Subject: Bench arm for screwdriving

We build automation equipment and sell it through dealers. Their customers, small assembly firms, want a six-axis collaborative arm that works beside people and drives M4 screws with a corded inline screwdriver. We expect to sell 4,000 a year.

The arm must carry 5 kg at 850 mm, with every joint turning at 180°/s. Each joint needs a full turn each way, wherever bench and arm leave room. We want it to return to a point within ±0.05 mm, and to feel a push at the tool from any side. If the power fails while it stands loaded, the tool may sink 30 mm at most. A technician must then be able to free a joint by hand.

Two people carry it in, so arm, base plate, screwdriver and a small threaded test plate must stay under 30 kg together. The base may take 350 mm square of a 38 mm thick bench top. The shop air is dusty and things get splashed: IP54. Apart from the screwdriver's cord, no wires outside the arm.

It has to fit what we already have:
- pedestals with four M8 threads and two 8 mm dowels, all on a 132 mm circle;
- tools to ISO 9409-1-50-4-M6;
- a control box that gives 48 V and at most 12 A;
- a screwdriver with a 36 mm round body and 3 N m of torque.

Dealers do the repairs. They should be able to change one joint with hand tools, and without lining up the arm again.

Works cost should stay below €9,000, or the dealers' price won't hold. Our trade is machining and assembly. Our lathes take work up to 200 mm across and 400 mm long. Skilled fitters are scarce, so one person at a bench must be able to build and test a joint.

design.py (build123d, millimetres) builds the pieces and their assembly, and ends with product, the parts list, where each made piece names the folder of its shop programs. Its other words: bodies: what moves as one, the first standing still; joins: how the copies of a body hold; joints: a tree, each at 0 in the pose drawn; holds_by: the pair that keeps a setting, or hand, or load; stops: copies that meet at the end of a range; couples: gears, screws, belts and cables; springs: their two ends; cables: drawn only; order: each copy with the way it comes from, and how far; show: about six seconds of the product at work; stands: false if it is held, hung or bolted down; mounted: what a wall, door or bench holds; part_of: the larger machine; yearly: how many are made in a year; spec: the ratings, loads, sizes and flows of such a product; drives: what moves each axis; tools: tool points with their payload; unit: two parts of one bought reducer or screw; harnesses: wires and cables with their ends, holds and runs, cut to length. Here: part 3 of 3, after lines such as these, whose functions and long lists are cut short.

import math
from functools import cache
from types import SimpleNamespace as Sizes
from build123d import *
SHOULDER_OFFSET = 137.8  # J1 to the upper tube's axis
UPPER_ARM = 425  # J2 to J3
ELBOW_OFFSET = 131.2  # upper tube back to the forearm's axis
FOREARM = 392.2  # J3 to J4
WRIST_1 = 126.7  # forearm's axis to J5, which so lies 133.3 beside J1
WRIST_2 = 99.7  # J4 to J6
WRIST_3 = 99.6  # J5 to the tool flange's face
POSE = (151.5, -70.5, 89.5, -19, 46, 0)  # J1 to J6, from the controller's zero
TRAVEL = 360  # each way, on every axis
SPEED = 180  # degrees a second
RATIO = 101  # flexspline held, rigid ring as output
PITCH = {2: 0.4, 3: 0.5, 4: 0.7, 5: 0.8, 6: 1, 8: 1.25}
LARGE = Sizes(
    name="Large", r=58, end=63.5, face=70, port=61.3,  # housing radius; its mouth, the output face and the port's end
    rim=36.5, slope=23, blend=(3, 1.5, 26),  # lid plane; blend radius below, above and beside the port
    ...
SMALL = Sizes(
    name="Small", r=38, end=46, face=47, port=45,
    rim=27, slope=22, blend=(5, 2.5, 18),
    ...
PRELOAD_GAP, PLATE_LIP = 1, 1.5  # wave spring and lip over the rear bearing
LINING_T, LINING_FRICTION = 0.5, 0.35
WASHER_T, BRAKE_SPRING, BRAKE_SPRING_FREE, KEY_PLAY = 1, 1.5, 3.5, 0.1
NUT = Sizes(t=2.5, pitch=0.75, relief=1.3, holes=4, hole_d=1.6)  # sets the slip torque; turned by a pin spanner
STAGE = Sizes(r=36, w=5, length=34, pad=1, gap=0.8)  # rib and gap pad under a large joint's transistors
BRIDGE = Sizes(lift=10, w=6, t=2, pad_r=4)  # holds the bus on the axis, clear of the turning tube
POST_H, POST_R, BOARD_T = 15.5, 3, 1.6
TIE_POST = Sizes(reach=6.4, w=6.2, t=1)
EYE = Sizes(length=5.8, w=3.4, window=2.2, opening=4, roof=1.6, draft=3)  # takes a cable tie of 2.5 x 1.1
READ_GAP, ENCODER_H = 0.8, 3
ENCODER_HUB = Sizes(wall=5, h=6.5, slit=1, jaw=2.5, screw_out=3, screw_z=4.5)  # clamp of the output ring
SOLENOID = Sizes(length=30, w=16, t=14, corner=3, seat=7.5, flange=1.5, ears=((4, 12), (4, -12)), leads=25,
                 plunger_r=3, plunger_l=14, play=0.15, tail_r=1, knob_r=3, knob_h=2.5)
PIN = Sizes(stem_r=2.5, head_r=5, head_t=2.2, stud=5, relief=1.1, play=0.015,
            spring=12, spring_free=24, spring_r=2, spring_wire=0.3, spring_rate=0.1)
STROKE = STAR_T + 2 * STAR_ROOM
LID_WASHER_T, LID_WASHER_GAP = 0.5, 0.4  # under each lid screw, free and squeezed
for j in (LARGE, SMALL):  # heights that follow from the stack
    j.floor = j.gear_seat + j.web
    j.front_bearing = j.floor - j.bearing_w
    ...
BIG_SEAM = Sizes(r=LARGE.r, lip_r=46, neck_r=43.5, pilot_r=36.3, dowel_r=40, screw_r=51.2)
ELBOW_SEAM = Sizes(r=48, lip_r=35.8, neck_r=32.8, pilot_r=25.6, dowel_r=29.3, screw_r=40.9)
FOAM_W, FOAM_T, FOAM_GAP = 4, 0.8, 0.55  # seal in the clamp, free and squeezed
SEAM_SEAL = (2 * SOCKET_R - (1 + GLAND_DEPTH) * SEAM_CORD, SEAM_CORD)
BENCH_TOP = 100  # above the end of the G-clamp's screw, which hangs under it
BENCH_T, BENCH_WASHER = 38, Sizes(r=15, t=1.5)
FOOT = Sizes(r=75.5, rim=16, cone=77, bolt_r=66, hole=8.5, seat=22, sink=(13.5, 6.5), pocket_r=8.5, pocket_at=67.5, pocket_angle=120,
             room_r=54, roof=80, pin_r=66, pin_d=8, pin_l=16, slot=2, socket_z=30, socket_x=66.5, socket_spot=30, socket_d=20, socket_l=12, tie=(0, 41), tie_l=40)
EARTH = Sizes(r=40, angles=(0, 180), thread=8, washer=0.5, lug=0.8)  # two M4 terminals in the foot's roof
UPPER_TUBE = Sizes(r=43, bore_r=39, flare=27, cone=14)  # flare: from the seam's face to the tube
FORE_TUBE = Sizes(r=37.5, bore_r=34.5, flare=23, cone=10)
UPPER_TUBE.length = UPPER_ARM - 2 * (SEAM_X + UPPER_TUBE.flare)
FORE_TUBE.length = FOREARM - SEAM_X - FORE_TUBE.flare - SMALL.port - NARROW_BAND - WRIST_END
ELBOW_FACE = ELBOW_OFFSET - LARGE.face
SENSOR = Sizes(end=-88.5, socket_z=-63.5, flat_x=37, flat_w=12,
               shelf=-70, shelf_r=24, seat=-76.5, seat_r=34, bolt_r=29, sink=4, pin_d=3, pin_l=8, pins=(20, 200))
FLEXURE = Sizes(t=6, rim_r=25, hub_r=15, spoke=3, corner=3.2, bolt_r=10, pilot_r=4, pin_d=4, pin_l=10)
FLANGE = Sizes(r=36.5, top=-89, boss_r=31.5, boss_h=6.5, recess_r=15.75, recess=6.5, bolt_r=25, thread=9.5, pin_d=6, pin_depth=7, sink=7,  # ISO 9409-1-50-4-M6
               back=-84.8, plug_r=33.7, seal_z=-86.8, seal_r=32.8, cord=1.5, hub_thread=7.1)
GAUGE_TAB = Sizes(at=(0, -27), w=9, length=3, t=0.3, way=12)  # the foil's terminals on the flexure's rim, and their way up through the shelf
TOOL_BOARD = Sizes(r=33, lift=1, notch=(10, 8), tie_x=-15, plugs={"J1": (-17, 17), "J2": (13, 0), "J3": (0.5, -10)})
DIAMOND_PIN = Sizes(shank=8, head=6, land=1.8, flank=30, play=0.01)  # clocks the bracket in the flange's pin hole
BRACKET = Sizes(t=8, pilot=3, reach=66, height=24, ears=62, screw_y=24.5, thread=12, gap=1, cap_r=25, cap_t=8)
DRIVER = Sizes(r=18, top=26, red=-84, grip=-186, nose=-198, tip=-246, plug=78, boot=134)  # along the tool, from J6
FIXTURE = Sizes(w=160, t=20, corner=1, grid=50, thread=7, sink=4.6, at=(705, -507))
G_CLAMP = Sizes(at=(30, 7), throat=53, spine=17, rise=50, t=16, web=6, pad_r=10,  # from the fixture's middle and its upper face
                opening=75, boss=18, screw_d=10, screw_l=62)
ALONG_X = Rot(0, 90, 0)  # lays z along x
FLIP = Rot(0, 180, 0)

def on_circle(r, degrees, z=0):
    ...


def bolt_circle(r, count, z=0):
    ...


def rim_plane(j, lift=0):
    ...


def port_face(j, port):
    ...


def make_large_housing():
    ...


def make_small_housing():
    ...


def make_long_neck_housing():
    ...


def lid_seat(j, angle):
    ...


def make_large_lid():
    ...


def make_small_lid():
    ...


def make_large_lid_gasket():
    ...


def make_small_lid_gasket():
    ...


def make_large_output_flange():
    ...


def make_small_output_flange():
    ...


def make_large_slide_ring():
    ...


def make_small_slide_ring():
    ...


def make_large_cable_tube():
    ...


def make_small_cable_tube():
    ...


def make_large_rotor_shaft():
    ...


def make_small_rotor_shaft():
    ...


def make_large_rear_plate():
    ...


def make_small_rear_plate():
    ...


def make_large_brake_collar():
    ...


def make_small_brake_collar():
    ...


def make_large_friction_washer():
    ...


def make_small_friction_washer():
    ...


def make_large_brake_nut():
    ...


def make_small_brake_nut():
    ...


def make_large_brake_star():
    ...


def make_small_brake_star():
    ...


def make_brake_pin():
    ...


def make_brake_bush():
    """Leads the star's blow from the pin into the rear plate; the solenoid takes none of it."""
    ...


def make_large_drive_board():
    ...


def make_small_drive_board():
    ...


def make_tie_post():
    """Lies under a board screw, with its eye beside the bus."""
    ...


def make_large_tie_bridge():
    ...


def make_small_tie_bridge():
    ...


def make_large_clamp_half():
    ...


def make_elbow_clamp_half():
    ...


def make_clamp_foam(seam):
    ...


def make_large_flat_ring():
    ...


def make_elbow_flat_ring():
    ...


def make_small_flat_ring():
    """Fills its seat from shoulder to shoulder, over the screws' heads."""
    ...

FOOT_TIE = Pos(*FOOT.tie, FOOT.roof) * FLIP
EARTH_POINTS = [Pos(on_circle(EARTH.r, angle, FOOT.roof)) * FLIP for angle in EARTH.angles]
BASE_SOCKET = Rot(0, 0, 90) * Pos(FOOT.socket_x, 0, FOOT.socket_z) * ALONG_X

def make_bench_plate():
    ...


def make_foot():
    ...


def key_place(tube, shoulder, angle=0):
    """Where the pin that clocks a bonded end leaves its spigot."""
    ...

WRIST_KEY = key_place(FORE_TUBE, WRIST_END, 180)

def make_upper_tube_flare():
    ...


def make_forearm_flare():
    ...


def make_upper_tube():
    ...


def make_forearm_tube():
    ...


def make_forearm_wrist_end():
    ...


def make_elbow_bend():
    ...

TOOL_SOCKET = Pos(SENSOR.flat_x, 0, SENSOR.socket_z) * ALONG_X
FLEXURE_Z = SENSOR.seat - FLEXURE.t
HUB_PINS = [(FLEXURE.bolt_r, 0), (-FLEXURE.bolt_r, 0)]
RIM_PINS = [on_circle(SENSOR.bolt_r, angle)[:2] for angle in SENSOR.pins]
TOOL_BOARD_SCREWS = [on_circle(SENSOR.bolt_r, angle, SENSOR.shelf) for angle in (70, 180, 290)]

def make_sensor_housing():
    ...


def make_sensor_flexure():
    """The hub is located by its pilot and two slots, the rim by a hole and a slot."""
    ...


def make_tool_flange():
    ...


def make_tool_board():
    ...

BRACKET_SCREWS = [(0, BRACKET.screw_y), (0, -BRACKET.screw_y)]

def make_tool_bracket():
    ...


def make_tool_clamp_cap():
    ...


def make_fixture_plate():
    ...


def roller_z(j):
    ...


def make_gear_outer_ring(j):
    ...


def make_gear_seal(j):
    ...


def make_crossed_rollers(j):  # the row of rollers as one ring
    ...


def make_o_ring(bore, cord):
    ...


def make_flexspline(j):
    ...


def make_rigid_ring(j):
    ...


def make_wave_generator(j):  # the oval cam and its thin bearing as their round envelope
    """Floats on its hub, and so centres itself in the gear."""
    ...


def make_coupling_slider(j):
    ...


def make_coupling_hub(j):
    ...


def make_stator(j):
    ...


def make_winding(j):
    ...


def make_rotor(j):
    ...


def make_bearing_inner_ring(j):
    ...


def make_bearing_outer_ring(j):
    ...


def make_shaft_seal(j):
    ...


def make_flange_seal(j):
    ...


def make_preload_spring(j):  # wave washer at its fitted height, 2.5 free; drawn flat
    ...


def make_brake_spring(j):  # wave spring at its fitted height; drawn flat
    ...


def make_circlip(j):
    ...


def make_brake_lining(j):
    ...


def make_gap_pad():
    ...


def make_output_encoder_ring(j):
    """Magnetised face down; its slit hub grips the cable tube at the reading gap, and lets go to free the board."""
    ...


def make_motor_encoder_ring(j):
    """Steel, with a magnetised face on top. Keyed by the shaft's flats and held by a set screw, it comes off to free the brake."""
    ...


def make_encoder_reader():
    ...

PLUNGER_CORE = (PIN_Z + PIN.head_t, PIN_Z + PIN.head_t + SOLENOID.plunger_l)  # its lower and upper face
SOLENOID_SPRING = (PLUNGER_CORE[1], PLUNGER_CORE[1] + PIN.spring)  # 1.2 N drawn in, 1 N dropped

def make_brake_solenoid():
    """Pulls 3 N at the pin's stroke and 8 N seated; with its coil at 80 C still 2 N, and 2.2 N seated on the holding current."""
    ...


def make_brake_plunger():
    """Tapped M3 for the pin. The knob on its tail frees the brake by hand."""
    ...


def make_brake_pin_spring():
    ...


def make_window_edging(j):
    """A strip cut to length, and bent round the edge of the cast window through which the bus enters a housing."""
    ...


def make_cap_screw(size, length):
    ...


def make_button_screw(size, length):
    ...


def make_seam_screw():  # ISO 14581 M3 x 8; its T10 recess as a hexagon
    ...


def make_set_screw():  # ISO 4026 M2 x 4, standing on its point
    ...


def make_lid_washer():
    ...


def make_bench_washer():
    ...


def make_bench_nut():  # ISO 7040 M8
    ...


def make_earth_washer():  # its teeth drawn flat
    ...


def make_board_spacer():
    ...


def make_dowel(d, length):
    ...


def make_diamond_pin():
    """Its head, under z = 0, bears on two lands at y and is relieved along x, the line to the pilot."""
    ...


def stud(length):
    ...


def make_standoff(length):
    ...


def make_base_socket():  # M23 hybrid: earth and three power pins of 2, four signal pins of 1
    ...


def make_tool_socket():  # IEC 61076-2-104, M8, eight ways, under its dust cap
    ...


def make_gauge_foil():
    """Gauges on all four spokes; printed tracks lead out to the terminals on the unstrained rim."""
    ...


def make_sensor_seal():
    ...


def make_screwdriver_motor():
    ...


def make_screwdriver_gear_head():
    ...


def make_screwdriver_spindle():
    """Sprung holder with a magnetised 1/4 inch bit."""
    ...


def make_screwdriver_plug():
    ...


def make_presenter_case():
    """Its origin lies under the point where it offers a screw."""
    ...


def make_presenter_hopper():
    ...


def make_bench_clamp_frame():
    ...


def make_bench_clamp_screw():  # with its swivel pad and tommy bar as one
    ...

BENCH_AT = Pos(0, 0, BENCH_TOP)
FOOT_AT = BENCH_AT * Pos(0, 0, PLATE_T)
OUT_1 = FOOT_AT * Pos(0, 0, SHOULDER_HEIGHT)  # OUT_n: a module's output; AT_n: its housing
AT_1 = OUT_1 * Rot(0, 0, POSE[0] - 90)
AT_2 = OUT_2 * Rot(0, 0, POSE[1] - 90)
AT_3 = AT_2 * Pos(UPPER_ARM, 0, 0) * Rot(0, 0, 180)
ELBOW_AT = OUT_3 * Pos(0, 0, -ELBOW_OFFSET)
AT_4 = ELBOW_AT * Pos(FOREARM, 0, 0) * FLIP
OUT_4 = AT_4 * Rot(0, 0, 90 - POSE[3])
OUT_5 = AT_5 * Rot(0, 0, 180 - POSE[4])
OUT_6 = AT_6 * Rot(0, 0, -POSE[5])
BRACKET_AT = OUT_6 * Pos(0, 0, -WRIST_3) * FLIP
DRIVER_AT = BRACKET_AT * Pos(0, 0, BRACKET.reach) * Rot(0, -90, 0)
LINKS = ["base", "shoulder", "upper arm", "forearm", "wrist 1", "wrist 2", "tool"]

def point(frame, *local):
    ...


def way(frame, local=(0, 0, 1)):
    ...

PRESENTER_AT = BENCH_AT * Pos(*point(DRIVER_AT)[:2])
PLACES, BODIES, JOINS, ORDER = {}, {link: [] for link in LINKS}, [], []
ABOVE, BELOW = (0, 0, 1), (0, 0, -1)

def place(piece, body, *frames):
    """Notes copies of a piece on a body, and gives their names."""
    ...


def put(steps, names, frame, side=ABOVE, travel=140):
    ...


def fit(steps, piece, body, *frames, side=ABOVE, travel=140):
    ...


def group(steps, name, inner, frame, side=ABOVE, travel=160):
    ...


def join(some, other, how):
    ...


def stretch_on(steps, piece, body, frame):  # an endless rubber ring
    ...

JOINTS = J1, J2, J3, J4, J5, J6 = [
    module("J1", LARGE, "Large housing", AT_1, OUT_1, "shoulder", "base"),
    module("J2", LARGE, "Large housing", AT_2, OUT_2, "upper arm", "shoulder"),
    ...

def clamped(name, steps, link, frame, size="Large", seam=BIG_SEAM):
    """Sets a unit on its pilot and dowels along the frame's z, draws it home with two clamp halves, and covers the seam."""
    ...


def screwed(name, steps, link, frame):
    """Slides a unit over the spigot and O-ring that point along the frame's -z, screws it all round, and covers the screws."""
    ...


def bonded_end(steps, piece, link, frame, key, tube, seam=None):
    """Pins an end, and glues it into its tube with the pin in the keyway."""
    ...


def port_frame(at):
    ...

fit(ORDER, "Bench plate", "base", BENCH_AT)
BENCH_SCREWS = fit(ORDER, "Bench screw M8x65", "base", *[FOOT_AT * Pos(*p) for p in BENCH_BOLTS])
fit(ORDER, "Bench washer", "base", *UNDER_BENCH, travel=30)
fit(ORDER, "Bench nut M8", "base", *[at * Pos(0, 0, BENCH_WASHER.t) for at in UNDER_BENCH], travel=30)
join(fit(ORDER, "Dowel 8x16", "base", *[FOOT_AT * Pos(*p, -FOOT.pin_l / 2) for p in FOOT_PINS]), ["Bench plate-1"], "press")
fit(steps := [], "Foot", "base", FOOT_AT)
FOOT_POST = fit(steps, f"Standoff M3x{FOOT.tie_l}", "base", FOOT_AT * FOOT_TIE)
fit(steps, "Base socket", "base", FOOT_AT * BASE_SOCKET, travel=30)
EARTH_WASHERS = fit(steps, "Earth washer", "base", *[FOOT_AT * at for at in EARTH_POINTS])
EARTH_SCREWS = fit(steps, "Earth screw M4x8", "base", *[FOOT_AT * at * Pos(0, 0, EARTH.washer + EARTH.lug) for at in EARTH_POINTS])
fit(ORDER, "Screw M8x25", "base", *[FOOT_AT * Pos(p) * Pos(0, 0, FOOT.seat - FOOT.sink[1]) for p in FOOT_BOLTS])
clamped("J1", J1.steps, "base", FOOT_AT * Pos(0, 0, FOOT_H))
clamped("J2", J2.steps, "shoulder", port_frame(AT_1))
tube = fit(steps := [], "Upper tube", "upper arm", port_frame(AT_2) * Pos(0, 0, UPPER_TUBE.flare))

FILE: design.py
for end in (AT_2, AT_3):
    bonded_end(steps, "Upper tube flare", "upper arm", port_frame(end), key_place(UPPER_TUBE, UPPER_TUBE.flare), tube, BIG_SEAM)
clamped("upper tube", steps, "upper arm", port_frame(AT_2))
clamped("J3", J3.steps, "upper arm", port_frame(AT_3) * FLIP)

# elbow bend and forearm
fit(steps := [], "Elbow bend", "forearm", ELBOW_AT)
clamped("elbow bend", steps, "forearm", ELBOW_AT * Pos(0, 0, ELBOW_FACE) * FLIP)
WRIST_SEAM = AT_4 * Pos(port_face(SMALL, SMALL.port), 0, 0) * ALONG_X
tube = fit(steps := [], "Forearm tube", "forearm", port_frame(ELBOW_AT) * Pos(0, 0, FORE_TUBE.flare))
bonded_end(steps, "Forearm flare", "forearm", port_frame(ELBOW_AT), key_place(FORE_TUBE, FORE_TUBE.flare), tube, ELBOW_SEAM)
bonded_end(steps, "Forearm wrist end", "forearm", WRIST_SEAM, WRIST_KEY, tube)
clamped("forearm tube", steps, "forearm", port_frame(ELBOW_AT), "Elbow", ELBOW_SEAM)

# wrist and force sensor
screwed("J4", J4.steps, "forearm", WRIST_SEAM)
screwed("J5", J5.steps, "wrist 1", OUT_4 * Pos(0, 0, -SMALL.face))
screwed("J6", J6.steps, "wrist 2", OUT_5 * Pos(0, 0, -SMALL.face))
flange = fit(steps := [], "Tool flange", "tool", OUT_6)
join(fit(steps, "Dowel 4x10", "tool", *[OUT_6 * Pos(*p, FLEXURE_Z - FLEXURE.pin_l / 2) for p in HUB_PINS]), flange, "press")
stretch_on(steps, "Sensor seal", "tool", OUT_6 * Pos(0, 0, FLANGE.seal_z))
flexure = fit(steps, "Sensor flexure", "tool", OUT_6 * Pos(0, 0, FLEXURE_Z))
join(fit(steps, "Gauge foil", "tool", OUT_6 * Pos(0, 0, SENSOR.seat)), flexure, "glue")
fit(steps, "Screw M4x12", "tool", *[OUT_6 * Pos(p) for p in bolt_circle(FLEXURE.bolt_r, 4, SENSOR.seat)])
case = fit(pinned := [], "Sensor housing", "tool", OUT_6)
join(fit(pinned, "Dowel 3x8", "tool", *[OUT_6 * Pos(*p, SENSOR.seat - SENSOR.pin_l / 2) for p in RIM_PINS], side=BELOW, travel=30), case, "press")
group(steps, "sensor housing", pinned, OUT_6)
fit(steps, "Screw M4x10", "tool", *[OUT_6 * Pos(p) for p in bolt_circle(SENSOR.bolt_r, 4, SENSOR.shelf - SENSOR.sink)])
fit(steps, "Board spacer", "tool", *[OUT_6 * Pos(p) for p in TOOL_BOARD_SCREWS])
fit(steps, "Tool board", "tool", OUT_6 * Pos(0, 0, SENSOR.shelf + TOOL_BOARD.lift))
fit(steps, "Button screw M3x8", "tool", *[OUT_6 * Pos(p) * Pos(0, 0, TOOL_BOARD.lift + BOARD_T) for p in TOOL_BOARD_SCREWS])
fit(steps, "Tool socket", "tool", OUT_6 * TOOL_SOCKET, travel=20)
screwed("tool mount", steps, "tool", OUT_6 * Pos(0, 0, -SMALL.face))

# lids, once the wires are plugged
for joint in JOINTS:
    j = joint.j
    put(ORDER, place(f"{j.name} lid gasket", joint.link, joint.at * rim_plane(j).location), joint.at)
    fit(ORDER, f"{j.name} lid", joint.link, joint.at, travel=70)
    seats = [joint.at * Pos(on_circle(j.lid_screw_r, angle, lid_seat(j, angle))) for angle in j.pillars]
    fit(ORDER, "Lid washer", joint.link, *seats, travel=30)
    fit(ORDER, "Button screw M3x8", joint.link, *[seat * Pos(0, 0, LID_WASHER_GAP) for seat in seats], travel=30)

# screwdriver, presenter and fixture
bracket = fit(steps := [], "Tool bracket", "tool", BRACKET_AT)
join(fit(steps, "Diamond pin 6x14", "tool", BRACKET_AT * Pos(-FLANGE.bolt_r, 0), side=BELOW), bracket, "press")  # its lands square to the line to the pilot
group(ORDER, "bracket", steps, BRACKET_AT, travel=30)
fit(ORDER, "Screw M6x16", "tool", *[BRACKET_AT * Pos(p) for p in bolt_circle(FLANGE.bolt_r, 4, BRACKET.t)], travel=70)
put(ORDER, place("Screwdriver motor", "tool", DRIVER_AT) + place("Screwdriver gear head", "tool", DRIVER_AT)
    + place("Screwdriver plug", "tool", DRIVER_AT) + place("Screwdriver spindle", "bit", DRIVER_AT), BRACKET_AT, travel=50)
CAP_AT = BRACKET_AT * Pos(0, 0, BRACKET.reach) * Rot(0, 0, 90) * Rot(90, 0, 0)
join(put(ORDER, place("Tool clamp cap", "tool", CAP_AT), BRACKET_AT, travel=50), ["Screwdriver motor-1"], "clamp")
fit(ORDER, "Screw M5x16", "tool", *[BRACKET_AT * Pos(*p, BRACKET.reach + BRACKET.cap_t - 1) for p in BRACKET_SCREWS], travel=40)
put(ORDER, place("Presenter case", "base", PRESENTER_AT) + place("Presenter hopper", "base", PRESENTER_AT), PRESENTER_AT, (0, 1, 0))
fit(ORDER, "Fixture plate", "base", BENCH_AT * Pos(*FIXTURE.at))
G_CLAMP_AT = BENCH_AT * Pos(*FIXTURE.at) * Pos(*G_CLAMP.at, FIXTURE.t)
BENCH_CLAMP = put(ORDER, place("Bench clamp frame", "base", G_CLAMP_AT) + place("Bench clamp screw", "base", G_CLAMP_AT), G_CLAMP_AT, (1, 0, 0))


def copies(piece, shape):
    return [at * shape for at in PLACES[piece]]


if __name__ == "__main__":
    assembly = Compound(children=[
        *copies("Bench plate", make_bench_plate()),  # Bench plate
        *copies("Foot", make_foot()),  # Foot
        *copies("Large housing", make_large_housing()),  # Large housing
        *copies("Small housing", make_small_housing()),  # Small housing
        *copies("Long neck housing", make_long_neck_housing()),  # Long neck housing
        *copies("Large lid", make_large_lid()),  # Large lid
        *copies("Small lid", make_small_lid()),  # Small lid
        *copies("Upper tube", make_upper_tube()),  # Upper tube
        *copies("Upper tube flare", make_upper_tube_flare()),  # Upper tube flare
        *copies("Elbow bend", make_elbow_bend()),  # Elbow bend
        *copies("Forearm flare", make_forearm_flare()),  # Forearm flare
        *copies("Forearm tube", make_forearm_tube()),  # Forearm tube
        *copies("Forearm wrist end", make_forearm_wrist_end()),  # Forearm wrist end
        *copies("Large flat ring", make_large_flat_ring()),  # Large flat ring
        *copies("Elbow flat ring", make_elbow_flat_ring()),  # Elbow flat ring
        *copies("Small flat ring", make_small_flat_ring()),  # Small flat ring
        *copies("Large clamp half", make_large_clamp_half()),  # Large clamp half
        *copies("Elbow clamp half", make_elbow_clamp_half()),  # Elbow clamp half
        *copies("Large clamp foam", make_clamp_foam(BIG_SEAM)),  # Large clamp foam
        *copies("Elbow clamp foam", make_clamp_foam(ELBOW_SEAM)),  # Elbow clamp foam
        *copies("Seam O-ring", make_o_ring(*SEAM_SEAL)),  # Seam O-ring
        *copies("Sensor housing", make_sensor_housing()),  # Sensor housing
        *copies("Sensor flexure", make_sensor_flexure()),  # Sensor flexure
        *copies("Gauge foil", make_gauge_foil()),  # Gauge foil
        *copies("Sensor seal", make_sensor_seal()),  # Sensor seal
        *copies("Tool flange", make_tool_flange()),  # Tool flange
        *copies("Tool board", make_tool_board()),  # Tool board
        *copies("Tool socket", make_tool_socket()),  # Tool socket
        *copies("Base socket", make_base_socket()),  # Base socket
        *copies("Tool bracket", make_tool_bracket()),  # Tool bracket
        *copies("Tool clamp cap", make_tool_clamp_cap()),  # Tool clamp cap
        *copies("Screwdriver motor", make_screwdriver_motor()),  # Screwdriver motor
        *copies("Screwdriver gear head", make_screwdriver_gear_head()),  # Screwdriver gear head
        *copies("Screwdriver plug", make_screwdriver_plug()),  # Screwdriver plug
        *copies("Screwdriver spindle", make_screwdriver_spindle()),  # Screwdriver spindle
        *copies("Presenter case", make_presenter_case()),  # Presenter case
        *copies("Presenter hopper", make_presenter_hopper()),  # Presenter hopper
        *copies("Fixture plate", make_fixture_plate()),  # Fixture plate
        *copies("Bench clamp frame", make_bench_clamp_frame()),  # Bench clamp frame
        *copies("Bench clamp screw", make_bench_clamp_screw()),  # Bench clamp screw
        *copies("Large lid gasket", make_large_lid_gasket()),  # Large lid gasket
        *copies("Large output flange", make_large_output_flange()),  # Large output flange
        *copies("Large slide ring", make_large_slide_ring()),  # Large slide ring
        *copies("Large cable tube", make_large_cable_tube()),  # Large cable tube
        *copies("Large rotor shaft", make_large_rotor_shaft()),  # Large rotor shaft
        *copies("Large rear plate", make_large_rear_plate()),  # Large rear plate
        *copies("Large brake collar", make_large_brake_collar()),  # Large brake collar
        *copies("Large brake star", make_large_brake_star()),  # Large brake star
        *copies("Large drive board", make_large_drive_board()),  # Large drive board
        *copies("Large gear outer ring", make_gear_outer_ring(LARGE)),  # Large gear outer ring
        *copies("Large crossed rollers", make_crossed_rollers(LARGE)),  # Large crossed rollers
        *copies("Large flexspline", make_flexspline(LARGE)),  # Large flexspline
        *copies("Large rigid ring", make_rigid_ring(LARGE)),  # Large rigid ring
        *copies("Large wave generator", make_wave_generator(LARGE)),  # Large wave generator
        *copies("Large stator", make_stator(LARGE)),  # Large stator
        *copies("Large winding", make_winding(LARGE)),  # Large winding
        *copies("Large rotor", make_rotor(LARGE)),  # Large rotor
        *copies("Large bearing outer ring", make_bearing_outer_ring(LARGE)),  # Large bearing outer ring
        *copies("Large bearing inner ring", make_bearing_inner_ring(LARGE)),  # Large bearing inner ring
        *copies("Large shaft seal", make_shaft_seal(LARGE)),  # Large shaft seal
        *copies("Large preload spring", make_preload_spring(LARGE)),  # Large preload spring
        *copies("Large friction washer", make_large_friction_washer()),  # Large friction washer
        *copies("Large brake spring", make_brake_spring(LARGE)),  # Large brake spring
        *copies("Large circlip", make_circlip(LARGE)),  # Large circlip
        *copies("Large gear seal", make_gear_seal(LARGE)),  # Large gear seal
        *copies("Large flexspline O-ring", make_o_ring(*LARGE.hat_seal)),  # Large flexspline O-ring
        *copies("Large rigid ring O-ring", make_o_ring(*LARGE.ring_seal)),  # Large rigid ring O-ring
        *copies("Large slide O-ring", make_o_ring(*LARGE.slide_seal)),  # Large slide O-ring
        *copies("Large window edging", make_window_edging(LARGE)),  # Large window edging
        *copies("Large coupling hub", make_coupling_hub(LARGE)),  # Large coupling hub
        *copies("Large coupling slider", make_coupling_slider(LARGE)),  # Large coupling slider
        *copies("Large flange seal", make_flange_seal(LARGE)),  # Large flange seal
        *copies("Large brake lining", make_brake_lining(LARGE)),  # Large brake lining
        *copies("Large brake nut", make_large_brake_nut()),  # Large brake nut
        *copies("Large tie bridge", make_large_tie_bridge()),  # Large tie bridge
        *copies("Large motor encoder ring", make_motor_encoder_ring(LARGE)),  # Large motor encoder ring
        *copies("Large output encoder ring", make_output_encoder_ring(LARGE)),  # Large output encoder ring
        *copies("Small lid gasket", make_small_lid_gasket()),  # Small lid gasket
        *copies("Small output flange", make_small_output_flange()),  # Small output flange
        *copies("Small slide ring", make_small_slide_ring()),  # Small slide ring
        *copies("Small cable tube", make_small_cable_tube()),  # Small cable tube
        *copies("Small rotor shaft", make_small_rotor_shaft()),  # Small rotor shaft
        *copies("Small rear plate", make_small_rear_plate()),  # Small rear plate
        *copies("Small brake collar", make_small_brake_collar()),  # Small brake collar
        *copies("Small brake star", make_small_brake_star()),  # Small brake star
        *copies("Small drive board", make_small_drive_board()),  # Small drive board
        *copies("Small gear outer ring", make_gear_outer_ring(SMALL)),  # Small gear outer ring
        *copies("Small crossed rollers", make_crossed_rollers(SMALL)),  # Small crossed rollers
        *copies("Small flexspline", make_flexspline(SMALL)),  # Small flexspline
        *copies("Small rigid ring", make_rigid_ring(SMALL)),  # Small rigid ring
        *copies("Small wave generator", make_wave_generator(SMALL)),  # Small wave generator
        *copies("Small stator", make_stator(SMALL)),  # Small stator
        *copies("Small winding", make_winding(SMALL)),  # Small winding
        *copies("Small rotor", make_rotor(SMALL)),  # Small rotor
        *copies("Small bearing outer ring", make_bearing_outer_ring(SMALL)),  # Small bearing outer ring
        *copies("Small bearing inner ring", make_bearing_inner_ring(SMALL)),  # Small bearing inner ring
        *copies("Small shaft seal", make_shaft_seal(SMALL)),  # Small shaft seal
        *copies("Small preload spring", make_preload_spring(SMALL)),  # Small preload spring
        *copies("Small friction washer", make_small_friction_washer()),  # Small friction washer
        *copies("Small brake spring", make_brake_spring(SMALL)),  # Small brake spring
        *copies("Small circlip", make_circlip(SMALL)),  # Small circlip
        *copies("Small gear seal", make_gear_seal(SMALL)),  # Small gear seal
        *copies("Small flexspline O-ring", make_o_ring(*SMALL.hat_seal)),  # Small flexspline O-ring
        *copies("Small rigid ring O-ring", make_o_ring(*SMALL.ring_seal)),  # Small rigid ring O-ring
        *copies("Small slide O-ring", make_o_ring(*SMALL.slide_seal)),  # Small slide O-ring
        *copies("Small window edging", make_window_edging(SMALL)),  # Small window edging
        *copies("Small coupling hub", make_coupling_hub(SMALL)),  # Small coupling hub
        *copies("Small coupling slider", make_coupling_slider(SMALL)),  # Small coupling slider
        *copies("Small flange seal", make_flange_seal(SMALL)),  # Small flange seal

        *copies("Small brake lining", make_brake_lining(SMALL)),  # Small brake lining
        *copies("Small brake nut", make_small_brake_nut()),  # Small brake nut
        *copies("Small tie bridge", make_small_tie_bridge()),  # Small tie bridge
        *copies("Small motor encoder ring", make_motor_encoder_ring(SMALL)),  # Small motor encoder ring
        *copies("Small output encoder ring", make_output_encoder_ring(SMALL)),  # Small output encoder ring
        *copies("Tie post", make_tie_post()),  # Tie post
        *copies("Brake solenoid", make_brake_solenoid()),  # Brake solenoid
        *copies("Brake plunger", make_brake_plunger()),  # Brake plunger
        *copies("Brake bush", make_brake_bush()),  # Brake bush
        *copies("Brake pin", make_brake_pin()),  # Brake pin
        *copies("Brake pin spring", make_brake_pin_spring()),  # Brake pin spring
        *copies("Encoder reader", make_encoder_reader()),  # Encoder reader
        *copies("Gap pad", make_gap_pad()),  # Gap pad
        *copies("Set screw M2x4", make_set_screw()),  # Set screw M2x4
        *copies("Screw M2x6", make_cap_screw(2, 6)),  # Screw M2x6
        *copies("Screw M3x10", make_cap_screw(3, 10)),  # Screw M3x10
        *copies("Screw M3x20", make_cap_screw(3, 20)),  # Screw M3x20
        *copies("Screw M4x10", make_cap_screw(4, 10)),  # Screw M4x10
        *copies("Screw M4x12", make_cap_screw(4, 12)),  # Screw M4x12
        *copies("Screw M4x14", make_cap_screw(4, 14)),  # Screw M4x14
        *copies("Screw M4x25", make_cap_screw(4, 25)),  # Screw M4x25
        *copies("Screw M5x16", make_cap_screw(5, 16)),  # Screw M5x16
        *copies("Screw M6x16", make_cap_screw(6, 16)),  # Screw M6x16
        *copies("Screw M8x25", make_cap_screw(8, 25)),  # Screw M8x25
        *copies("Button screw M3x6", make_button_screw(3, 6)),  # Button screw M3x6
        *copies("Button screw M3x8", make_button_screw(3, 8)),  # Button screw M3x8
        *copies("Earth screw M4x8", make_button_screw(4, 8)),  # Earth screw M4x8
        *copies("Earth washer", make_earth_washer()),  # Earth washer
        *copies("Bench screw M8x65", make_button_screw(8, 65)),  # Bench screw M8x65
        *copies("Bench washer", make_bench_washer()),  # Bench washer
        *copies("Bench nut M8", make_bench_nut()),  # Bench nut M8
        *copies("Seam screw M3x8", make_seam_screw()),  # Seam screw M3x8
        *copies("Lid washer", make_lid_washer()),  # Lid washer
        *copies("Board spacer", make_board_spacer()),  # Board spacer
        *copies("Dowel 4x10", make_dowel(4, 10)),  # Dowel 4x10
        *copies("Dowel 2x6", make_dowel(2, 6)),  # Dowel 2x6
        *copies("Dowel 3x8", make_dowel(3, 8)),  # Dowel 3x8
        *copies("Diamond pin 6x14", make_diamond_pin()),  # Diamond pin 6x14
        *copies("Dowel 8x16", make_dowel(8, 16)),  # Dowel 8x16
        *copies("Standoff M3x35", make_standoff(35)),  # Standoff M3x35
        *copies("Standoff M3x40", make_standoff(40)),  # Standoff M3x40
        *copies("Standoff M3x45", make_standoff(45)),  # Standoff M3x45
        *copies("Standoff M3x10", make_standoff(10)),  # Standoff M3x10
    ])

# ================================================================ list of pieces
GREY, BLUE, BRIGHT, RED = "#5c5b5e paint", "#93bcdb plastic", "aluminium", "#a3182c paint"
AL, STRONG_AL, DIE_CAST, ALLOY_STEEL = "aluminium 6061-T6", "aluminium 7075-T6", "aluminium A380", "alloy steel 42CrMo4"


def made(name, material, finish, **more):
    return {name: {"folder": name.lower().replace(" ", "_"), "material": material, "finish": finish, **more}}


def bought(what, material, finish, grams, **more):
    return {"bought": what, "material": material, "finish": finish, "grams": grams, **more}


def thread(male, d, start, end, pitch=None):
    return {"male": male, "d": d, "pitch": pitch or PITCH[d], "from": list(start), "to": list(end)}


def bought_o_ring(bore, cord):
    return bought(f"O-ring {math.floor(2 * bore) / 2:g} x {cord}, 70 Shore A", "rubber NBR", "black rubber", round(0.003 * bore * cord ** 2, 2))


def module_pieces(j):
    n, d, big = j.name, 2 * j.shaft_r, j is LARGE
    gear, motor = f"strain wave reducer with Oldham hub and oil seal, hat unit {j.gear}", f"frameless torque motor {j.motor}"
    bearing = f"thin section ball bearing {d} x {2 * j.bearing_r:g} x {j.bearing_w}, sealed"
    outer, hat, rollers, ring, cam = j.gear_grams
    ring_threads = [thread(False, j.bolt, (x, y, z), (x, y, z + j.out_screw - 3)) for x, y, z in bolt_circle(j.out_bolt_r, j.bolts, j.gear_face)]
    return {
        **made(f"{n} housing", DIE_CAST, GREY),
        **made(f"{n} lid", "PP", BLUE),
        **made(f"{n} lid gasket", "foam", "black rubber"),
        **made(f"{n} flat ring", "rubber NBR", "black rubber"),
        **made(f"{n} output flange", AL, BRIGHT),
        **made(f"{n} slide ring", "PTFE", "white plastic", flexible=True),
        **made(f"{n} cable tube", AL, BRIGHT),
        **made(f"{n} rotor shaft", ALLOY_STEEL, "bright steel", threads=[thread(True, d, (0, 0, j.motor_ring), (0, 0, j.washer + WASHER_T + NUT.relief), NUT.pitch)]),
        **made(f"{n} brake nut", "free-cutting steel 11SMnPb30", "blackened steel", threads=[thread(False, d, (0, 0, 0), (0, 0, NUT.t), NUT.pitch)]),
        **made(f"{n} tie bridge", "PA6-GF30", "black plastic"),
        **made(f"{n} rear plate", DIE_CAST, BRIGHT),
        **made(f"{n} brake collar", "phosphor bronze", "bronze"),
        **made(f"{n} brake star", "steel C45", "blackened steel"),
        **made(f"{n} friction washer", "steel C45", "bright steel"),
        **made(f"{n} drive board", "FR4", "green"),
        f"{n} gear outer ring": bought(gear, "bearing steel", "bright steel", outer),
        f"{n} flexspline": bought(gear, "alloy steel", "bright steel", hat),
        f"{n} crossed rollers": bought(gear, "bearing steel", "bright steel", rollers),
        f"{n} rigid ring": bought(gear, "bearing steel", "grey steel", ring, threads=ring_threads),
        f"{n} wave generator": bought(gear, "bearing steel", "bright steel", cam),
        f"{n} coupling hub": bought(gear, "alloy steel", "bright steel", 16 if big else 9),
        f"{n} coupling slider": bought(gear, "bronze", "bronze", 6 if big else 4),
        f"{n} gear seal": bought(gear, "rubber NBR", "black rubber", 3 if big else 2),
        f"{n} flexspline O-ring": bought_o_ring(*j.hat_seal),
        f"{n} rigid ring O-ring": bought_o_ring(*j.ring_seal),
        f"{n} slide O-ring": bought_o_ring(*j.slide_seal),
        f"{n} window edging": bought(f"grommet strip, U section, for a wall of {j.wall}, {round(2 * math.pi * j.window[1])} long", "rubber EPDM", "black rubber", 1 if big else 0.7),
        f"{n} stator": bought(f"stator of a {motor}", "laminated silicon steel", "steel", j.motor_grams[0]),
        f"{n} winding": bought(f"stator of a {motor}", "copper, potted", "copper", j.motor_grams[1]),
        f"{n} rotor": bought(f"rotor of a {motor}", "steel ring with neodymium magnets", "nickel", j.motor_grams[2]),
        f"{n} bearing outer ring": bought(bearing, "bearing steel", "bright steel", 16 if big else 4),
        f"{n} bearing inner ring": bought(bearing, "bearing steel", "bright steel", 10 if big else 2),
        f"{n} shaft seal": bought(f"radial shaft seal {2 * j.lip_r:g} x {2 * j.seal_r:g} x {j.seal_w}", "rubber NBR", "black rubber", 5 if big else 2),
        f"{n} flange seal": bought(f"radial shaft seal {2 * j.nose_r:g} x {2 * j.nose_seal[0]} x {j.nose_seal[1]}", "rubber NBR", "black rubber", 3 if big else 1),
        f"{n} preload spring": bought(f"wave washer for a bearing of {2 * j.bearing_r:g}, 2.5 free, {j.preload} N at {PRELOAD_GAP}", "spring steel", "blackened steel", 1),
        f"{n} brake spring": bought(f"wave spring for a shaft of {d}, {BRAKE_SPRING_FREE} free, {j.brake_newtons} N at {BRAKE_SPRING}", "spring steel", "blackened steel", 3 if big else 1),
        f"{n} circlip": bought(f"external circlip DIN 471 {2 * j.cam_r} x {j.clip[1]}", "spring steel", "blackened steel", 3 if big else 1, flexible=True),
        f"{n} brake lining": bought(f"friction facing {d + 0.5} x {2 * j.washer_r} x {LINING_T}, dry, coefficient {LINING_FRICTION}", "phenolic laminate", "brown plastic", 0.6 if big else 0.3),
        f"{n} motor encoder ring": bought(f"magnetic encoder ring {2 * j.encoder_r}, bore {d - 2} with two flats, axial track", "steel", "blackened steel", 21 if big else 10,
                                          threads=[thread(False, 2, (0, j.encoder_r, ENCODER_H / 2), (0, j.brake_flat, ENCODER_H / 2))]),
        f"{n} output encoder ring": bought(f"magnetic encoder ring {2 * j.encoder_r}, clamping hub, bore {2 * j.tube_r}, axial track, absolute 19 bit", "steel", "blackened steel", 30 if big else 17,
                                           threads=[thread(False, 2, *[(j.tube_r + ENCODER_HUB.screw_out, -y, ENCODER_HUB.screw_z) for y in (ENCODER_HUB.slit / 2, 6)])]),
    }


PIECES = {
    **module_pieces(LARGE), **module_pieces(SMALL),
    **made("Long neck housing", DIE_CAST, GREY),
    **made("Elbow bend", "aluminium A356", GREY),
    **made("Large clamp half", STRONG_AL, BRIGHT), **made("Elbow clamp half", STRONG_AL, BRIGHT),
    **made("Brake pin", ALLOY_STEEL, "bright steel", threads=[thread(True, 3, (0, 0, PIN.head_t + PIN.relief), (0, 0, PIN.head_t + PIN.stud))]),
    **made("Brake bush", ALLOY_STEEL, "bright steel"),
    **made("Elbow flat ring", "rubber NBR", "black rubber"),
    **made("Bench plate", AL, BRIGHT), **made("Foot", AL, BRIGHT),
    **made("Upper tube", AL, BRIGHT), **made("Upper tube flare", AL, BRIGHT),
    **made("Forearm tube", AL, BRIGHT), **made("Forearm flare", AL, BRIGHT), **made("Forearm wrist end", AL, BRIGHT),
    **made("Sensor housing", AL, BRIGHT), **made("Sensor flexure", STRONG_AL, BRIGHT), **made("Tool flange", AL, BRIGHT),
    **made("Tool board", "FR4", "green"), **made("Tie post", "PA6", "white plastic"),
    **made("Tool bracket", AL, RED), **made("Tool clamp cap", AL, RED),
    **made("Fixture plate", AL, "black paint"),
    **{name: bought(f"pull solenoid {SOLENOID.length} x {SOLENOID.w} x {SOLENOID.t}, 12 V 5 W, 29 ohm, with tapped plunger, release knob "
                    f"and return spring of wire {PIN.spring_wire}, {PIN.spring_free} free, {PIN.spring_rate} N/mm", "steel", finish, grams, **more)
       for name, finish, grams, more in (("Brake solenoid", "zinc steel", 32, {}), ("Brake pin spring", "steel", 0.1, {}),
                                         ("Brake plunger", "bright steel", 3.5, {"threads": [thread(False, 3, *[(0, 0, PLUNGER_CORE[0] + z) for z in (0, PIN.stud + 1.5)])]}))},
    **{f"{size} clamp foam": bought(f"self-adhesive sealing tape {FOAM_W} x {FOAM_T}", "foam", "black rubber", 0.1) for size in ("Large", "Elbow")},
    "Encoder reader": bought("off-axis magnetic encoder chip, SPI, 3.3 V, QFN 4 x 4", "epoxy", "black plastic", 0.1),
    "Gap pad": bought(f"self-adhesive thermal gap pad {STAGE.w} x {STAGE.length} x {STAGE.pad}, insulating", "silicone", "grey rubber", 0.5),
    **{f"Bench clamp {part}": bought(f"G-clamp, {G_CLAMP.opening} opening", material, finish, grams,
                                     threads=[thread(part == "screw", G_CLAMP.screw_d, (0, 0, -G_CLAMP.opening - G_CLAMP.boss), (0, 0, -G_CLAMP.opening), 1.5)])
       for part, material, finish, grams in (("frame", "ductile iron", "#232a7c paint", 430), ("screw", "steel", "zinc steel", 60))},
    "Gauge foil": bought("strain gauge foil, six half bridges of 1 kohm, a matched unstrained one and a thermistor", "polyimide", "amber plastic", 0.3),
    "Seam O-ring": bought_o_ring(*SEAM_SEAL),
    "Sensor seal": bought(f"O-ring {int(2 * FLANGE.seal_r)} x {FLANGE.cord}", "silicone", "black rubber", 0.5),
    "Base socket": bought("48 V DC power and data inlet, M23 hybrid panel connector, earth + 3 power pins of 28 A on AWG16 leads, 4 signal pins on AWG26 twisted pairs, screened shell, with O-ring",
                          "brass", "nickel", 70, threads=[thread(True, FOOT.socket_d, (0, 0, 0), (0, 0, -FOOT.socket_l), 1.5)]),
    "Tool socket": bought("M8 panel connector, 8 pins, with leads, O-ring and dust cap", "brass", "nickel", 6, threads=[thread(True, 8, (0, 0, 0), (0, 0, -5), 0.5)]),
    # Screws and standoffs come with a thread-locking patch, but for the lids' screws and those with a lock nut or a toothed washer.
    **{f"Screw M{size}": {"bought": f"ISO4762 M{size}"} for size in ("2x6", "3x10", "3x20", "4x10", "4x12", "4x14", "4x25", "5x16", "6x16")},
    "Screw M8x25": {"bought": "ISO4762 M8x25", "finish": "zinc steel"},
    "Set screw M2x4": bought("hexagon socket set screw ISO 4026 M2x4", "steel", "blackened steel", 0.1, threads=[thread(True, 2, (0, 0, 4), (0, 0, 0))]),
    "Button screw M3x6": {"bought": "ISO7380 M3x6"}, "Button screw M3x8": {"bought": "ISO7380 M3x8", "finish": "zinc steel"},
    "Lid washer": bought(f"sealing washer 3 x 6 x {LID_WASHER_T}", "rubber NBR", "black rubber", 0.02),
    "Board spacer": bought(f"insulating washer 3.2 x 6 x {TOOL_BOARD.lift}", "PA6", "white plastic", 0.03),
    "Bench screw M8x65": {"bought": "ISO7380 M8x65", "finish": "blackened steel"},
    "Bench washer": bought(f"large washer M8, {2 * BENCH_WASHER.r} x {BENCH_WASHER.t}", "steel", "zinc steel", 7.7),
    "Bench nut M8": {"bought": "ISO7040 M8", "finish": "zinc steel"},
    "Earth screw M4x8": {"bought": "ISO7380 M4x8", "finish": "zinc steel"},
    "Earth washer": bought(f"toothed lock washer DIN 6798 A 4.3 x 8 x {EARTH.washer}", "spring steel", "zinc steel", 0.15),
    "Seam screw M3x8": bought("countersunk hexalobular screw ISO 14581 M3x8", "steel", "zinc steel", 0.5, threads=[thread(True, 3, (0, 0, -1.4), (0, 0, -8))]),
    **{f"Dowel {size}": {"bought": f"ISO2338 {size}"} for size in ("2x6", "3x8", "4x10", "8x16")},
    "Diamond pin 6x14": bought(f"diamond locating pin, hardened, head {FLANGE.pin_d} g6 x {DIAMOND_PIN.head}, shank {FLANGE.pin_d} m6 x {DIAMOND_PIN.shank}", "steel", "bright steel", 2.5),
    **{f"Standoff M3x{length}": bought(f"male-female hexagon standoff M3 x {length} + {stud(length)}, 5.5 across flats, steel", "steel", "zinc steel", round(0.2 * length),
                                       threads=[thread(True, 3, (0, 0, 0), (0, 0, -stud(length))), thread(False, 3, (0, 0, length), (0, 0, length - stud(length)))])
       for length in (*LARGE.pillars.values(), *SMALL.pillars.values(), BRIDGE.lift, FOOT.tie_l)},
    **{f"Screwdriver {part}": bought("corded inline electric screwdriver with brushless motor and planetary gearbox, 3 N m, 1,000 rpm", material, finish, grams)
       for part, material, finish, grams in (("motor", "aluminium", RED, 300), ("gear head", "steel", "black paint", 280),
                                             ("plug", "PA6", "black plastic", 60), ("spindle", "tool steel", "bright steel", 40))},
    "Presenter case": bought("screw presenter, M4", "steel", "#c3c6d2 paint", 2300, prop=True),
    "Presenter hopper": bought("screw presenter, M4", "PC", "black plastic", 500, prop=True),
}

# Supply: 48 V from the control box at the base socket, 4 A running, limited there to 12 A, which the controller shares out among the joints.
# The box's energy absorber lies on the arm's side of its contactors, and holds the rail under 53 V; each board has a suppressor for spikes.
# Stop button, two channels in the box: the motors brake the arm to rest, the pins drop, and then the box cuts the rail (stop category 1).
# Base socket: +48V, GND and earth, which mates first, lie on power pins, the data pair on signal pins. The screen of the box's cable ends on its shell.
# Earth goes from the socket to a screw of its own in the foot, and from a second screw along the bus to a plated hole of each board, which bonds that housing.
# The box earths the supply's 0 V, so that a wire which chafes through trips its limit or a fuse. Seam faces and the tubes' ends are left bare of coating.
# 48 V, earth and RS-485 go from board to board through each joint's cable tube and side port, and end on the tool board:
#   base to elbow, behind the 12 A limit: AWG16 and MR30 plugs (J1, J2; the motor's is of the other sex), with the data pair on plugs of its own (J6, J7);
#   elbow to wrist 3, behind the 5 A fuse of the elbow board's outlet (J5): AWG20 and Micro-Fit plugs (J1, J2);
#   wrist 3 to the tool board, behind the 0.75 A fuse of that board's outlet (J5): AWG26 and CLIK-Mate plugs.
# The bus runs at 3 Mbit/s on a pair that is twisted from plug to plug, with 120 ohm at both ends: a round of 170 bytes takes 0.6 ms of the 2 ms cycle.
# Through each joint fine-stranded PTFE wires and the pair lie loose in a braid, tied at both ends, so that no twist or pull reaches a plug.
# Each drive board: a three-phase bridge on 48 V for its motor (J3: 10 A, 12.4 A peak, AWG16 and MR30; wrists 2 A, 3 A peak, AWG22 and Micro-Fit);
# 12 V 0.6 A for the gate driver and the brake (J4: 0.4 A to pull, then pulsed at 65%, 2 W, to hold); from it, stepped down, 3.3 V 0.25 A for logic and encoder readers.
# Two processors each read an output encoder, the bus and the rail, and check each other. One runs the bridge and the brake's low side; the other switches
# the 12 V of gate driver and brake. Either takes off the torque and drops the pin, and does so in reset, when the bus falls silent or when the rail sags.
# Tool board: 24 V 0.6 A, off until its processor switches it on, two outputs and four inputs at the tool socket (J2); a quiet 3.3 V of their own for the strain bridges (J3) and their converter.
# The screwdriver has a cord of its own to its controller under the bench.
POWER_NETS, DATA_NETS = ("+48V", "GND", "PE"), ("BUS_A", "BUS_B")
BUS_NETS = POWER_NETS + DATA_NETS
FUSED_NETS = ("+48V_FUSED>+48V", *BUS_NETS[1:])
SOCKET_NETS = ("AI_2", "AI_3", "DI_1", "DI_0", "+24V", "DO_1", "DO_0", "GND")
GAUGE_NETS = ("+3V3A", *[f"BRIDGE_{k}" for k in range(1, 7)], "HALF", "WARMTH", "GND")
LEAD_COLOURS = ("white", "brown", "green", "yellow", "grey", "pink", "blue", "red", "violet", "black")
LARGE.arch, SMALL.arch = 60, 50  # height of the wires' bows under the lid
SHOULDER_LOOP = [(47, -6, 20), (47, -19, 2), (48, -12, -9), (52, -2, -3)]  # slack for J2's twist, beside J1's stator
CORD_D, CORD_BOW, CORD_FALL, CORD_END = 7, (-50, 58, -8), (-0.4, 0.45, -0.75), (400, 170)
LARGE.tails = {"J1": 49, "J2": 43, "J3": 72, "J4": 22, "J5": 42, "J6": 45, "J7": 42}  # free lengths behind the plugs
SMALL.tails = {"J1": 39, "J2": 32, "J3": 60, "J4": 22, "J5": 40}


def harness(name, after, first, via, second, wires, **holds):
    return {"name": name, "after": after, "ends": {"a": first, "b": second}, "holds": holds, "runs": [["a", *via, "b"]],
            "wires": [[net, f"a.{pin}", f"b.{pin}", *wire] for pin, (net, *wire) in enumerate(wires, 1)]}


def lead(copy, how, frame, pitch):
    """Wires that leave along the frame's z, side by side along its y."""
    return {"on": copy, "by": how, "at": point(frame), "out": way(frame), "row": way(frame, (0, 1, 0)), "pitch": pitch}


def plug(m, ref, **more):
    return {"board": m.board, "ref": ref, "keyed": "a label with its socket's number", **more}


def bus_end(name, tie, tails):
    """A tie and the ends behind it. tails: {end's name: (the end, the nets on its pins, its free length and way to the tie)}."""
    pins = {net: f"{key}.{pin}" for key, (_, nets, _) in tails.items() for pin, net in enumerate(nets, 1)}
    return Sizes(name=name, tie=tie, pins=[pins[net] for net in BUS_NETS], ends={key: end for key, (end, *_) in tails.items()},
                 runs=[{"via": [key, *via, name], **({"cover": "twisted"} if nets == DATA_NETS else {})} for key, (_, nets, via) in tails.items()])


def board_end(m, name, copy, at, refs, **more):
    bow = lambda ref: point(m.at, *tuple(Vector(on_circle(*m.j.plugs[ref])) / 2 + Vector(at) / 2)[:2], m.j.arch - 6 * (ref in ("J6", "J7")))
    return bus_end(f"{m.axis} {name}", {"tie": copy, "at": point(m.at, *at), "along": way(m.at)},
                   {f"{m.axis} plug {ref}": (plug(m, ref, **more), nets, [m.j.tails[ref], bow(ref)]) for ref, nets in zip(refs, [POWER_NETS, DATA_NETS] if refs[1:] else [BUS_NETS])})


def at_port(m):
    return board_end(m, "port", m.tie_post, (m.j.way_down, 0, m.j.board + BOARD_T + TIE_POST.t + EYE.opening / 2), ("J1", "J6") if m.j is LARGE else ("J1",))


def at_tube(m, *refs):
    """In the wrists the plug's housing goes on after the wires are through the tube."""
    return board_end(m, "tube", m.bridge, (0, 0, m.j.bridge + BRIDGE.t + EYE.opening / 2), refs, fitted_in_place=m.j is SMALL)


def bus(name, after, first, via, second, power, amps, nets=BUS_NETS):
    wires = [*[(f"AWG{power} PTFE flex {colour}", load) for colour, load in (("red", amps), ("black", amps), ("green-yellow", 0))],
             *[(f"AWG26 PTFE flex twisted pair {colour}", 0.05) for colour in ("white", "blue")]]
    return {"name": f"{name} bus", "after": after, "ends": {**first.ends, **second.ends}, "holds": {first.name: first.tie, second.name: second.tie},
            "runs": [*first.runs, {"via": [first.name, *via, second.name], "cover": "braid"}, *second.runs],
            "wires": [[net, start, end, *wire] for net, start, end, wire in zip(nets, first.pins, second.pins, wires)]}


def up_tube(m):
    return [point(m.at, 0, 0, z) for z in (m.j.tube_seat - 2, 0, m.j.out_ring)]


def into_port(m):
    return [point(m.at, m.j.r - 4, 0, m.j.window[0] - 3), point(m.at, m.j.way_down, 0, m.j.board - 4)]


def module_harnesses(m):
    j, big = m.j, m.j is LARGE
    rise, (plug_r, plug_at) = j.board_r + (1 if big else -2.5), j.plugs["J3"]
    sleeve = m.at * Rot(0, 0, j.leads_at) * Pos(j.stator_r - 0.9, 0, j.plate - 1.5) * ALONG_X
    coil = m.brake_at * Pos(0, -SOLENOID.w / 2, SOLENOID.leads) * Rot(90, 0, 0) * Rot(0, 0, 90)
    motor_way = [point(m.at, *on_circle(*at)) for at in ((rise, j.leads_at, j.board - 6), (rise, j.leads_at, j.board + 14),
                                                         ((rise + plug_r) / 2, (j.leads_at + plug_at) / 2, j.arch - 1.5))]
    return [
        harness(f"{m.axis} motor", m.last, lead(m.winding, "lead", sleeve, 3 if big else 2.5), [j.tails["J3"], *motor_way], plug(m, "J3"),
                [(phase, f"AWG{16 if big else 22} PTFE {colour}", 10 if big else 2) for phase, colour in zip("UVW", ("red", "yellow", "black"))]),
        harness(f"{m.axis} brake", m.last, lead(m.brake[0], "lead", coil, 2), [j.tails["J4"]], plug(m, "J4"),
                [("+12V_SAFE", "AWG26 silicone red", 0.4), ("BRAKE", "AWG26 silicone black", 0.4)])]


def fine_wires(nets, amps):
    return [(net, f"AWG30 silicone {colour}", amps) for net, colour in zip(nets, LEAD_COLOURS)]


def inlet(below):
    return lead("Base socket-1", "lead", FOOT_AT * BASE_SOCKET * Pos(below, 0, -FOOT.socket_l) * FLIP, 3)


def earth_lug(k):
    """On a toothed washer, on a spot that is left bare of anodising."""
    seat = FOOT_AT * EARTH_POINTS[k]
    return {"on": EARTH_SCREWS[k], "by": "ring M4", "at": point(seat, 0, 0, EARTH.washer), "out": way(FOOT_AT, on_circle(-1, EARTH.angles[k])), "row": way(seat)}


TOOL_PLUG = {ref: {"board": "Tool board-1", "ref": ref, "after": "Tool socket-1"} for ref in TOOL_BOARD.plugs}
BASE_END = bus_end("foot", {"tie": FOOT_POST[0], "at": point(FOOT_AT * FOOT_TIE, 0, -3.2 - LARGE.bus_r, FOOT.tie_l - 5), "along": way(FOOT_AT), "after": "Base socket-1"},
                   {"inlet": (inlet(2), ("+48V", "GND", *DATA_NETS), [34]), "bond": (earth_lug(1), ("PE",), [100, point(FOOT_AT, -14, 20, FOOT.socket_z)])})
TOOL_END = bus_end("tool", {"tie": "Tool board-1", "at": point(OUT_6, TOOL_BOARD.tie_x, 0, SENSOR.shelf + TOOL_BOARD.lift + BOARD_T + 1.5), "along": way(OUT_6, (1, 0, 0)), "after": "Tool socket-1"},
                   {"tool plug": (TOOL_PLUG["J1"], BUS_NETS, [33, point(OUT_6, -20, 13, SENSOR.shelf + 15), point(OUT_6, -24, 5, SENSOR.shelf + 9)])})
BOW_END = point(Pos(CORD_BOW) * DRIVER_AT, 0, 0, DRIVER.boot)
HARNESSES = [
    *[each for m in JOINTS for each in module_harnesses(m)],
    harness("Earth lead", EARTH_SCREWS[0], inlet(-5), [100, point(FOOT_AT, 14, 40, FOOT.socket_z + 8)], earth_lug(0), [("PE", "AWG16 PTFE flex green-yellow", 0)]),
    bus("Base", "@J1", BASE_END, [204, point(FOOT_AT, 0, 18, 66), *up_tube(J1)], at_tube(J1, "J2", "J7"), 16, 12),
    bus("Shoulder", "@J2", at_port(J1), [204, *[point(AT_1, *at) for at in SHOULDER_LOOP], *up_tube(J2)], at_tube(J2, "J2", "J7"), 16, 12),
    bus("Upper arm", "@J3", at_port(J2), [400, *into_port(J2)[::-1], *into_port(J3)], at_port(J3), 16, 12),
    bus("Forearm", "@J4", at_tube(J3, "J5"), [575, *up_tube(J3)[::-1], point(ELBOW_AT, 12, 0, 12), point(port_frame(ELBOW_AT)), *into_port(J4)], at_port(J4), 20, 5, FUSED_NETS),
    bus("Wrist 1", "@J5", at_tube(J4, "J2"), [175, *up_tube(J4)[::-1], *into_port(J5)], at_port(J5), 20, 5),
    bus("Wrist 2", "@J6", at_tube(J5, "J2"), [141, *up_tube(J5)[::-1], *into_port(J6)], at_port(J6), 20, 5),
    bus("Tool", "@tool mount", at_tube(J6, "J5"), [120, *up_tube(J6)[::-1], point(OUT_6, -4, 0, SENSOR.shelf + 8)], TOOL_END, 26, 0.75, FUSED_NETS),
    harness("Tool socket leads", "Tool socket-1", lead("Tool socket-1", "lead", OUT_6 * TOOL_SOCKET * Pos(0, 0, -5) * FLIP, 0.85),
            [26, point(OUT_6, 18, 0, SENSOR.shelf + 15)], {**TOOL_PLUG["J2"], "fitted_in_place": True}, fine_wires(SOCKET_NETS, 0.6)),
    harness("Gauge leads", "Tool socket-1", lead("Gauge foil-1", "lead", OUT_6 * Pos(*GAUGE_TAB.at, SENSOR.seat + GAUGE_TAB.t) * Rot(0, 0, -90), 0.8),
            [9, "relief", 28, point(OUT_6, 0, -18, SENSOR.shelf + 15)], {**TOOL_PLUG["J3"], "fitted_in_place": True}, fine_wires(GAUGE_NETS, 0.01),
            relief={"by": "glue", "on": "Tool board-1", "at": point(OUT_6, *GAUGE_TAB.at, SENSOR.shelf + TOOL_BOARD.lift + BOARD_T), "along": way(OUT_6)}),
    {"name": "Screwdriver cord", "runs": [["boot", 112, "bow"]], "cables": [{"kind": "8x0.5 robot cable", "d": CORD_D, "from": "boot", "to": "bow", "amps": 3}],
     "ends": {"boot": {"on": "Screwdriver plug-1", "by": "mould", "at": point(DRIVER_AT, 0, 0, DRIVER.boot), "out": way(DRIVER_AT)},
              "bow": {"by": "open", "body": "tool", "at": BOW_END, "out": [-v for v in CORD_FALL]}}},
]
HANGING_CORD = {"d": CORD_D, "finish": "black rubber",  # the same cord, hanging on from its bow to the bench's back edge
                "through": [["tool", BOW_END, list(CORD_FALL)], ["base", point(BENCH_AT, *CORD_END, CORD_D / 2), [-1, 0.2, -0.4]]]}


# ================================================================ work cycle
def over(x, y, z, heading=0):
    """Joint angles, from the pose as drawn, that set the upright bit's tip on a point; heading turns the tool about the bit."""
    reach, drop, side = WRIST_3 + BRACKET.reach, WRIST_2 - DRIVER.tip, SHOULDER_OFFSET - ELBOW_OFFSET + WRIST_1
    tool = POSE[0] - POSE[4] - 90 + heading
    wrist = Vector(x, y, z + drop) - OUT_1.position - Vector(on_circle(reach, tool))
    out = math.sqrt(wrist.X ** 2 + wrist.Y ** 2 - side ** 2)
    span = math.hypot(out, wrist.Z)
    corner = lambda a, b, c: math.degrees(math.acos((a * a + b * b - c * c) / (2 * a * b)))
    base = math.degrees(math.atan2(wrist.Y, wrist.X) - math.atan2(side, out)) + 180
    shoulder = -math.degrees(math.atan2(wrist.Z, out)) - corner(UPPER_ARM, span, FOREARM)
    elbow = 180 - corner(UPPER_ARM, FOREARM, span)
    return {m.axis: round(angle - drawn, 2) for m, angle, drawn in zip(JOINTS, (base, shoulder, elbow, -shoulder - elbow, base - 90 - tool, 0), POSE)}


PICK, SCREW_HEAD = point(DRIVER_AT, 0, 0, DRIVER.tip), BENCH_TOP + FIXTURE.t + 3
WORK = (FIXTURE.at[0] - FIXTURE.grid, FIXTURE.at[1])
SHOW = [
    {"move": over(*PICK[:2], PICK[2] + 70), "seconds": 0.6},
    {"move": {**over(*WORK, 220, -40), "J6": 30}, "seconds": 1},
    {"move": over(*WORK, SCREW_HEAD + FIXTURE.thread, -40), "seconds": 0.9},
    {"move": {**over(*WORK, SCREW_HEAD, -40), "bit": round(360 * FIXTURE.thread / PITCH[4])}, "seconds": 1.4, "steady": True},
    {"move": over(*WORK, 200, -40), "seconds": 0.6},
    {"move": over(*PICK[:2], PICK[2] + 70), "seconds": 1},
    {"move": over(*PICK), "seconds": 0.6},
]

product = {
    "name": "Six-axis collaborative arm with inline screwdriver",
    "yearly": 4000,
    "pieces": PIECES,
    "bodies": BODIES,
    "joins": JOINS,
    "joints": [
        # The controller's ranges, it must keep J2 off the bench and the folded elbow off the shoulder.
        *[{"name": m.axis, "type": "hinge", "on": LINKS[k], "moves": LINKS[k + 1], "at": point(m.at, 0, 0, roller_z(m.j)),
           "axis": way(m.at, ABOVE if m.j is LARGE else BELOW), "range": [-TRAVEL - POSE[k], TRAVEL - POSE[k]]} for k, m in enumerate(JOINTS)],
        *[{"name": f"{m.axis} rotor", "type": "hinge", "on": m.link, "moves": f"{m.axis} rotor", "at": point(m.at),
           "axis": way(m.at, ABOVE if m.j is LARGE else BELOW)} for m in JOINTS],
        *[{"name": f"{m.axis} brake slip", "type": "hinge", "on": f"{m.axis} rotor", "moves": f"{m.axis} brake star", "at": point(m.at, 0, 0, m.j.star),
           "axis": way(m.at), "holds_by": m.clutch} for m in JOINTS],
        *[{"name": f"{m.axis} brake", "type": "slide", "on": m.link, "moves": f"{m.axis} brake pin", "at": point(m.brake_at),
           "axis": way(m.at, BELOW), "range": [0, STROKE]} for m in JOINTS],
        {"name": "bit", "type": "hinge", "on": "tool", "moves": "bit", "at": point(DRIVER_AT, 0, 0, DRIVER.nose), "axis": way(DRIVER_AT, BELOW)},
    ],
    "couples": [{"follows": f"{m.axis} rotor", "drive": m.axis, "ratio": -RATIO if m in (J1, J2) else RATIO, "between": [m.cam, m.ring], "unit": True} for m in JOINTS],
    "stops": [{"joint": f"{m.axis} brake", "at": end, "between": pair} for m in JOINTS for end, pair in ((0, [m.brake[1], m.brake[0]]), (STROKE, m.catch))],
    "springs": [{"copy": m.brake[2], "from": [m.link, point(m.brake_at, 0, 0, SOLENOID_SPRING[1])],
                 "to": [f"{m.axis} brake pin", point(m.brake_at, 0, 0, SOLENOID_SPRING[0])]} for m in JOINTS],
    "drives": [
        *[{"joint": m.axis, "by": [m.stator, m.magnets], "rated": m.j.rated, "peak": m.j.peak, "speed": SPEED, "brake": True} for m in JOINTS],
        *[{"joint": f"{m.axis} brake", "by": m.brake[:2], "rated": 3, "peak": 8, "speed": 200} for m in JOINTS],  # its pull, dropped and seated; drawn powered, with the pin clear
        {"joint": "bit", "by": ["Screwdriver motor-1", "Screwdriver spindle-1"], "rated": 1, "peak": 3, "speed": 6000},
    ],
    "tools": [{"on": "Tool flange-1", "at": point(OUT_6, 0, 0, -WRIST_3), "payload_kg": 5}],
    "order": ORDER,
    "harnesses": HARNESSES,
    "cables": [HANGING_CORD],
    "show": SHOW,
    "stands": False,
    "part_of": "assembly bench",
    "mounted": ["Bench plate-1", *BENCH_SCREWS, "Presenter case-1", "Fixture plate-1", BENCH_CLAMP[1]],  # the presenter only stands there
    "spec": {"grams": 20600 + 2400 + 950 + 1850,
             "volts": 48, "watts": 200, "ip": 54, "mates": [["Tool flange-1", "PCD 50"], ["Foot-1", "PCD 132"]]},
}
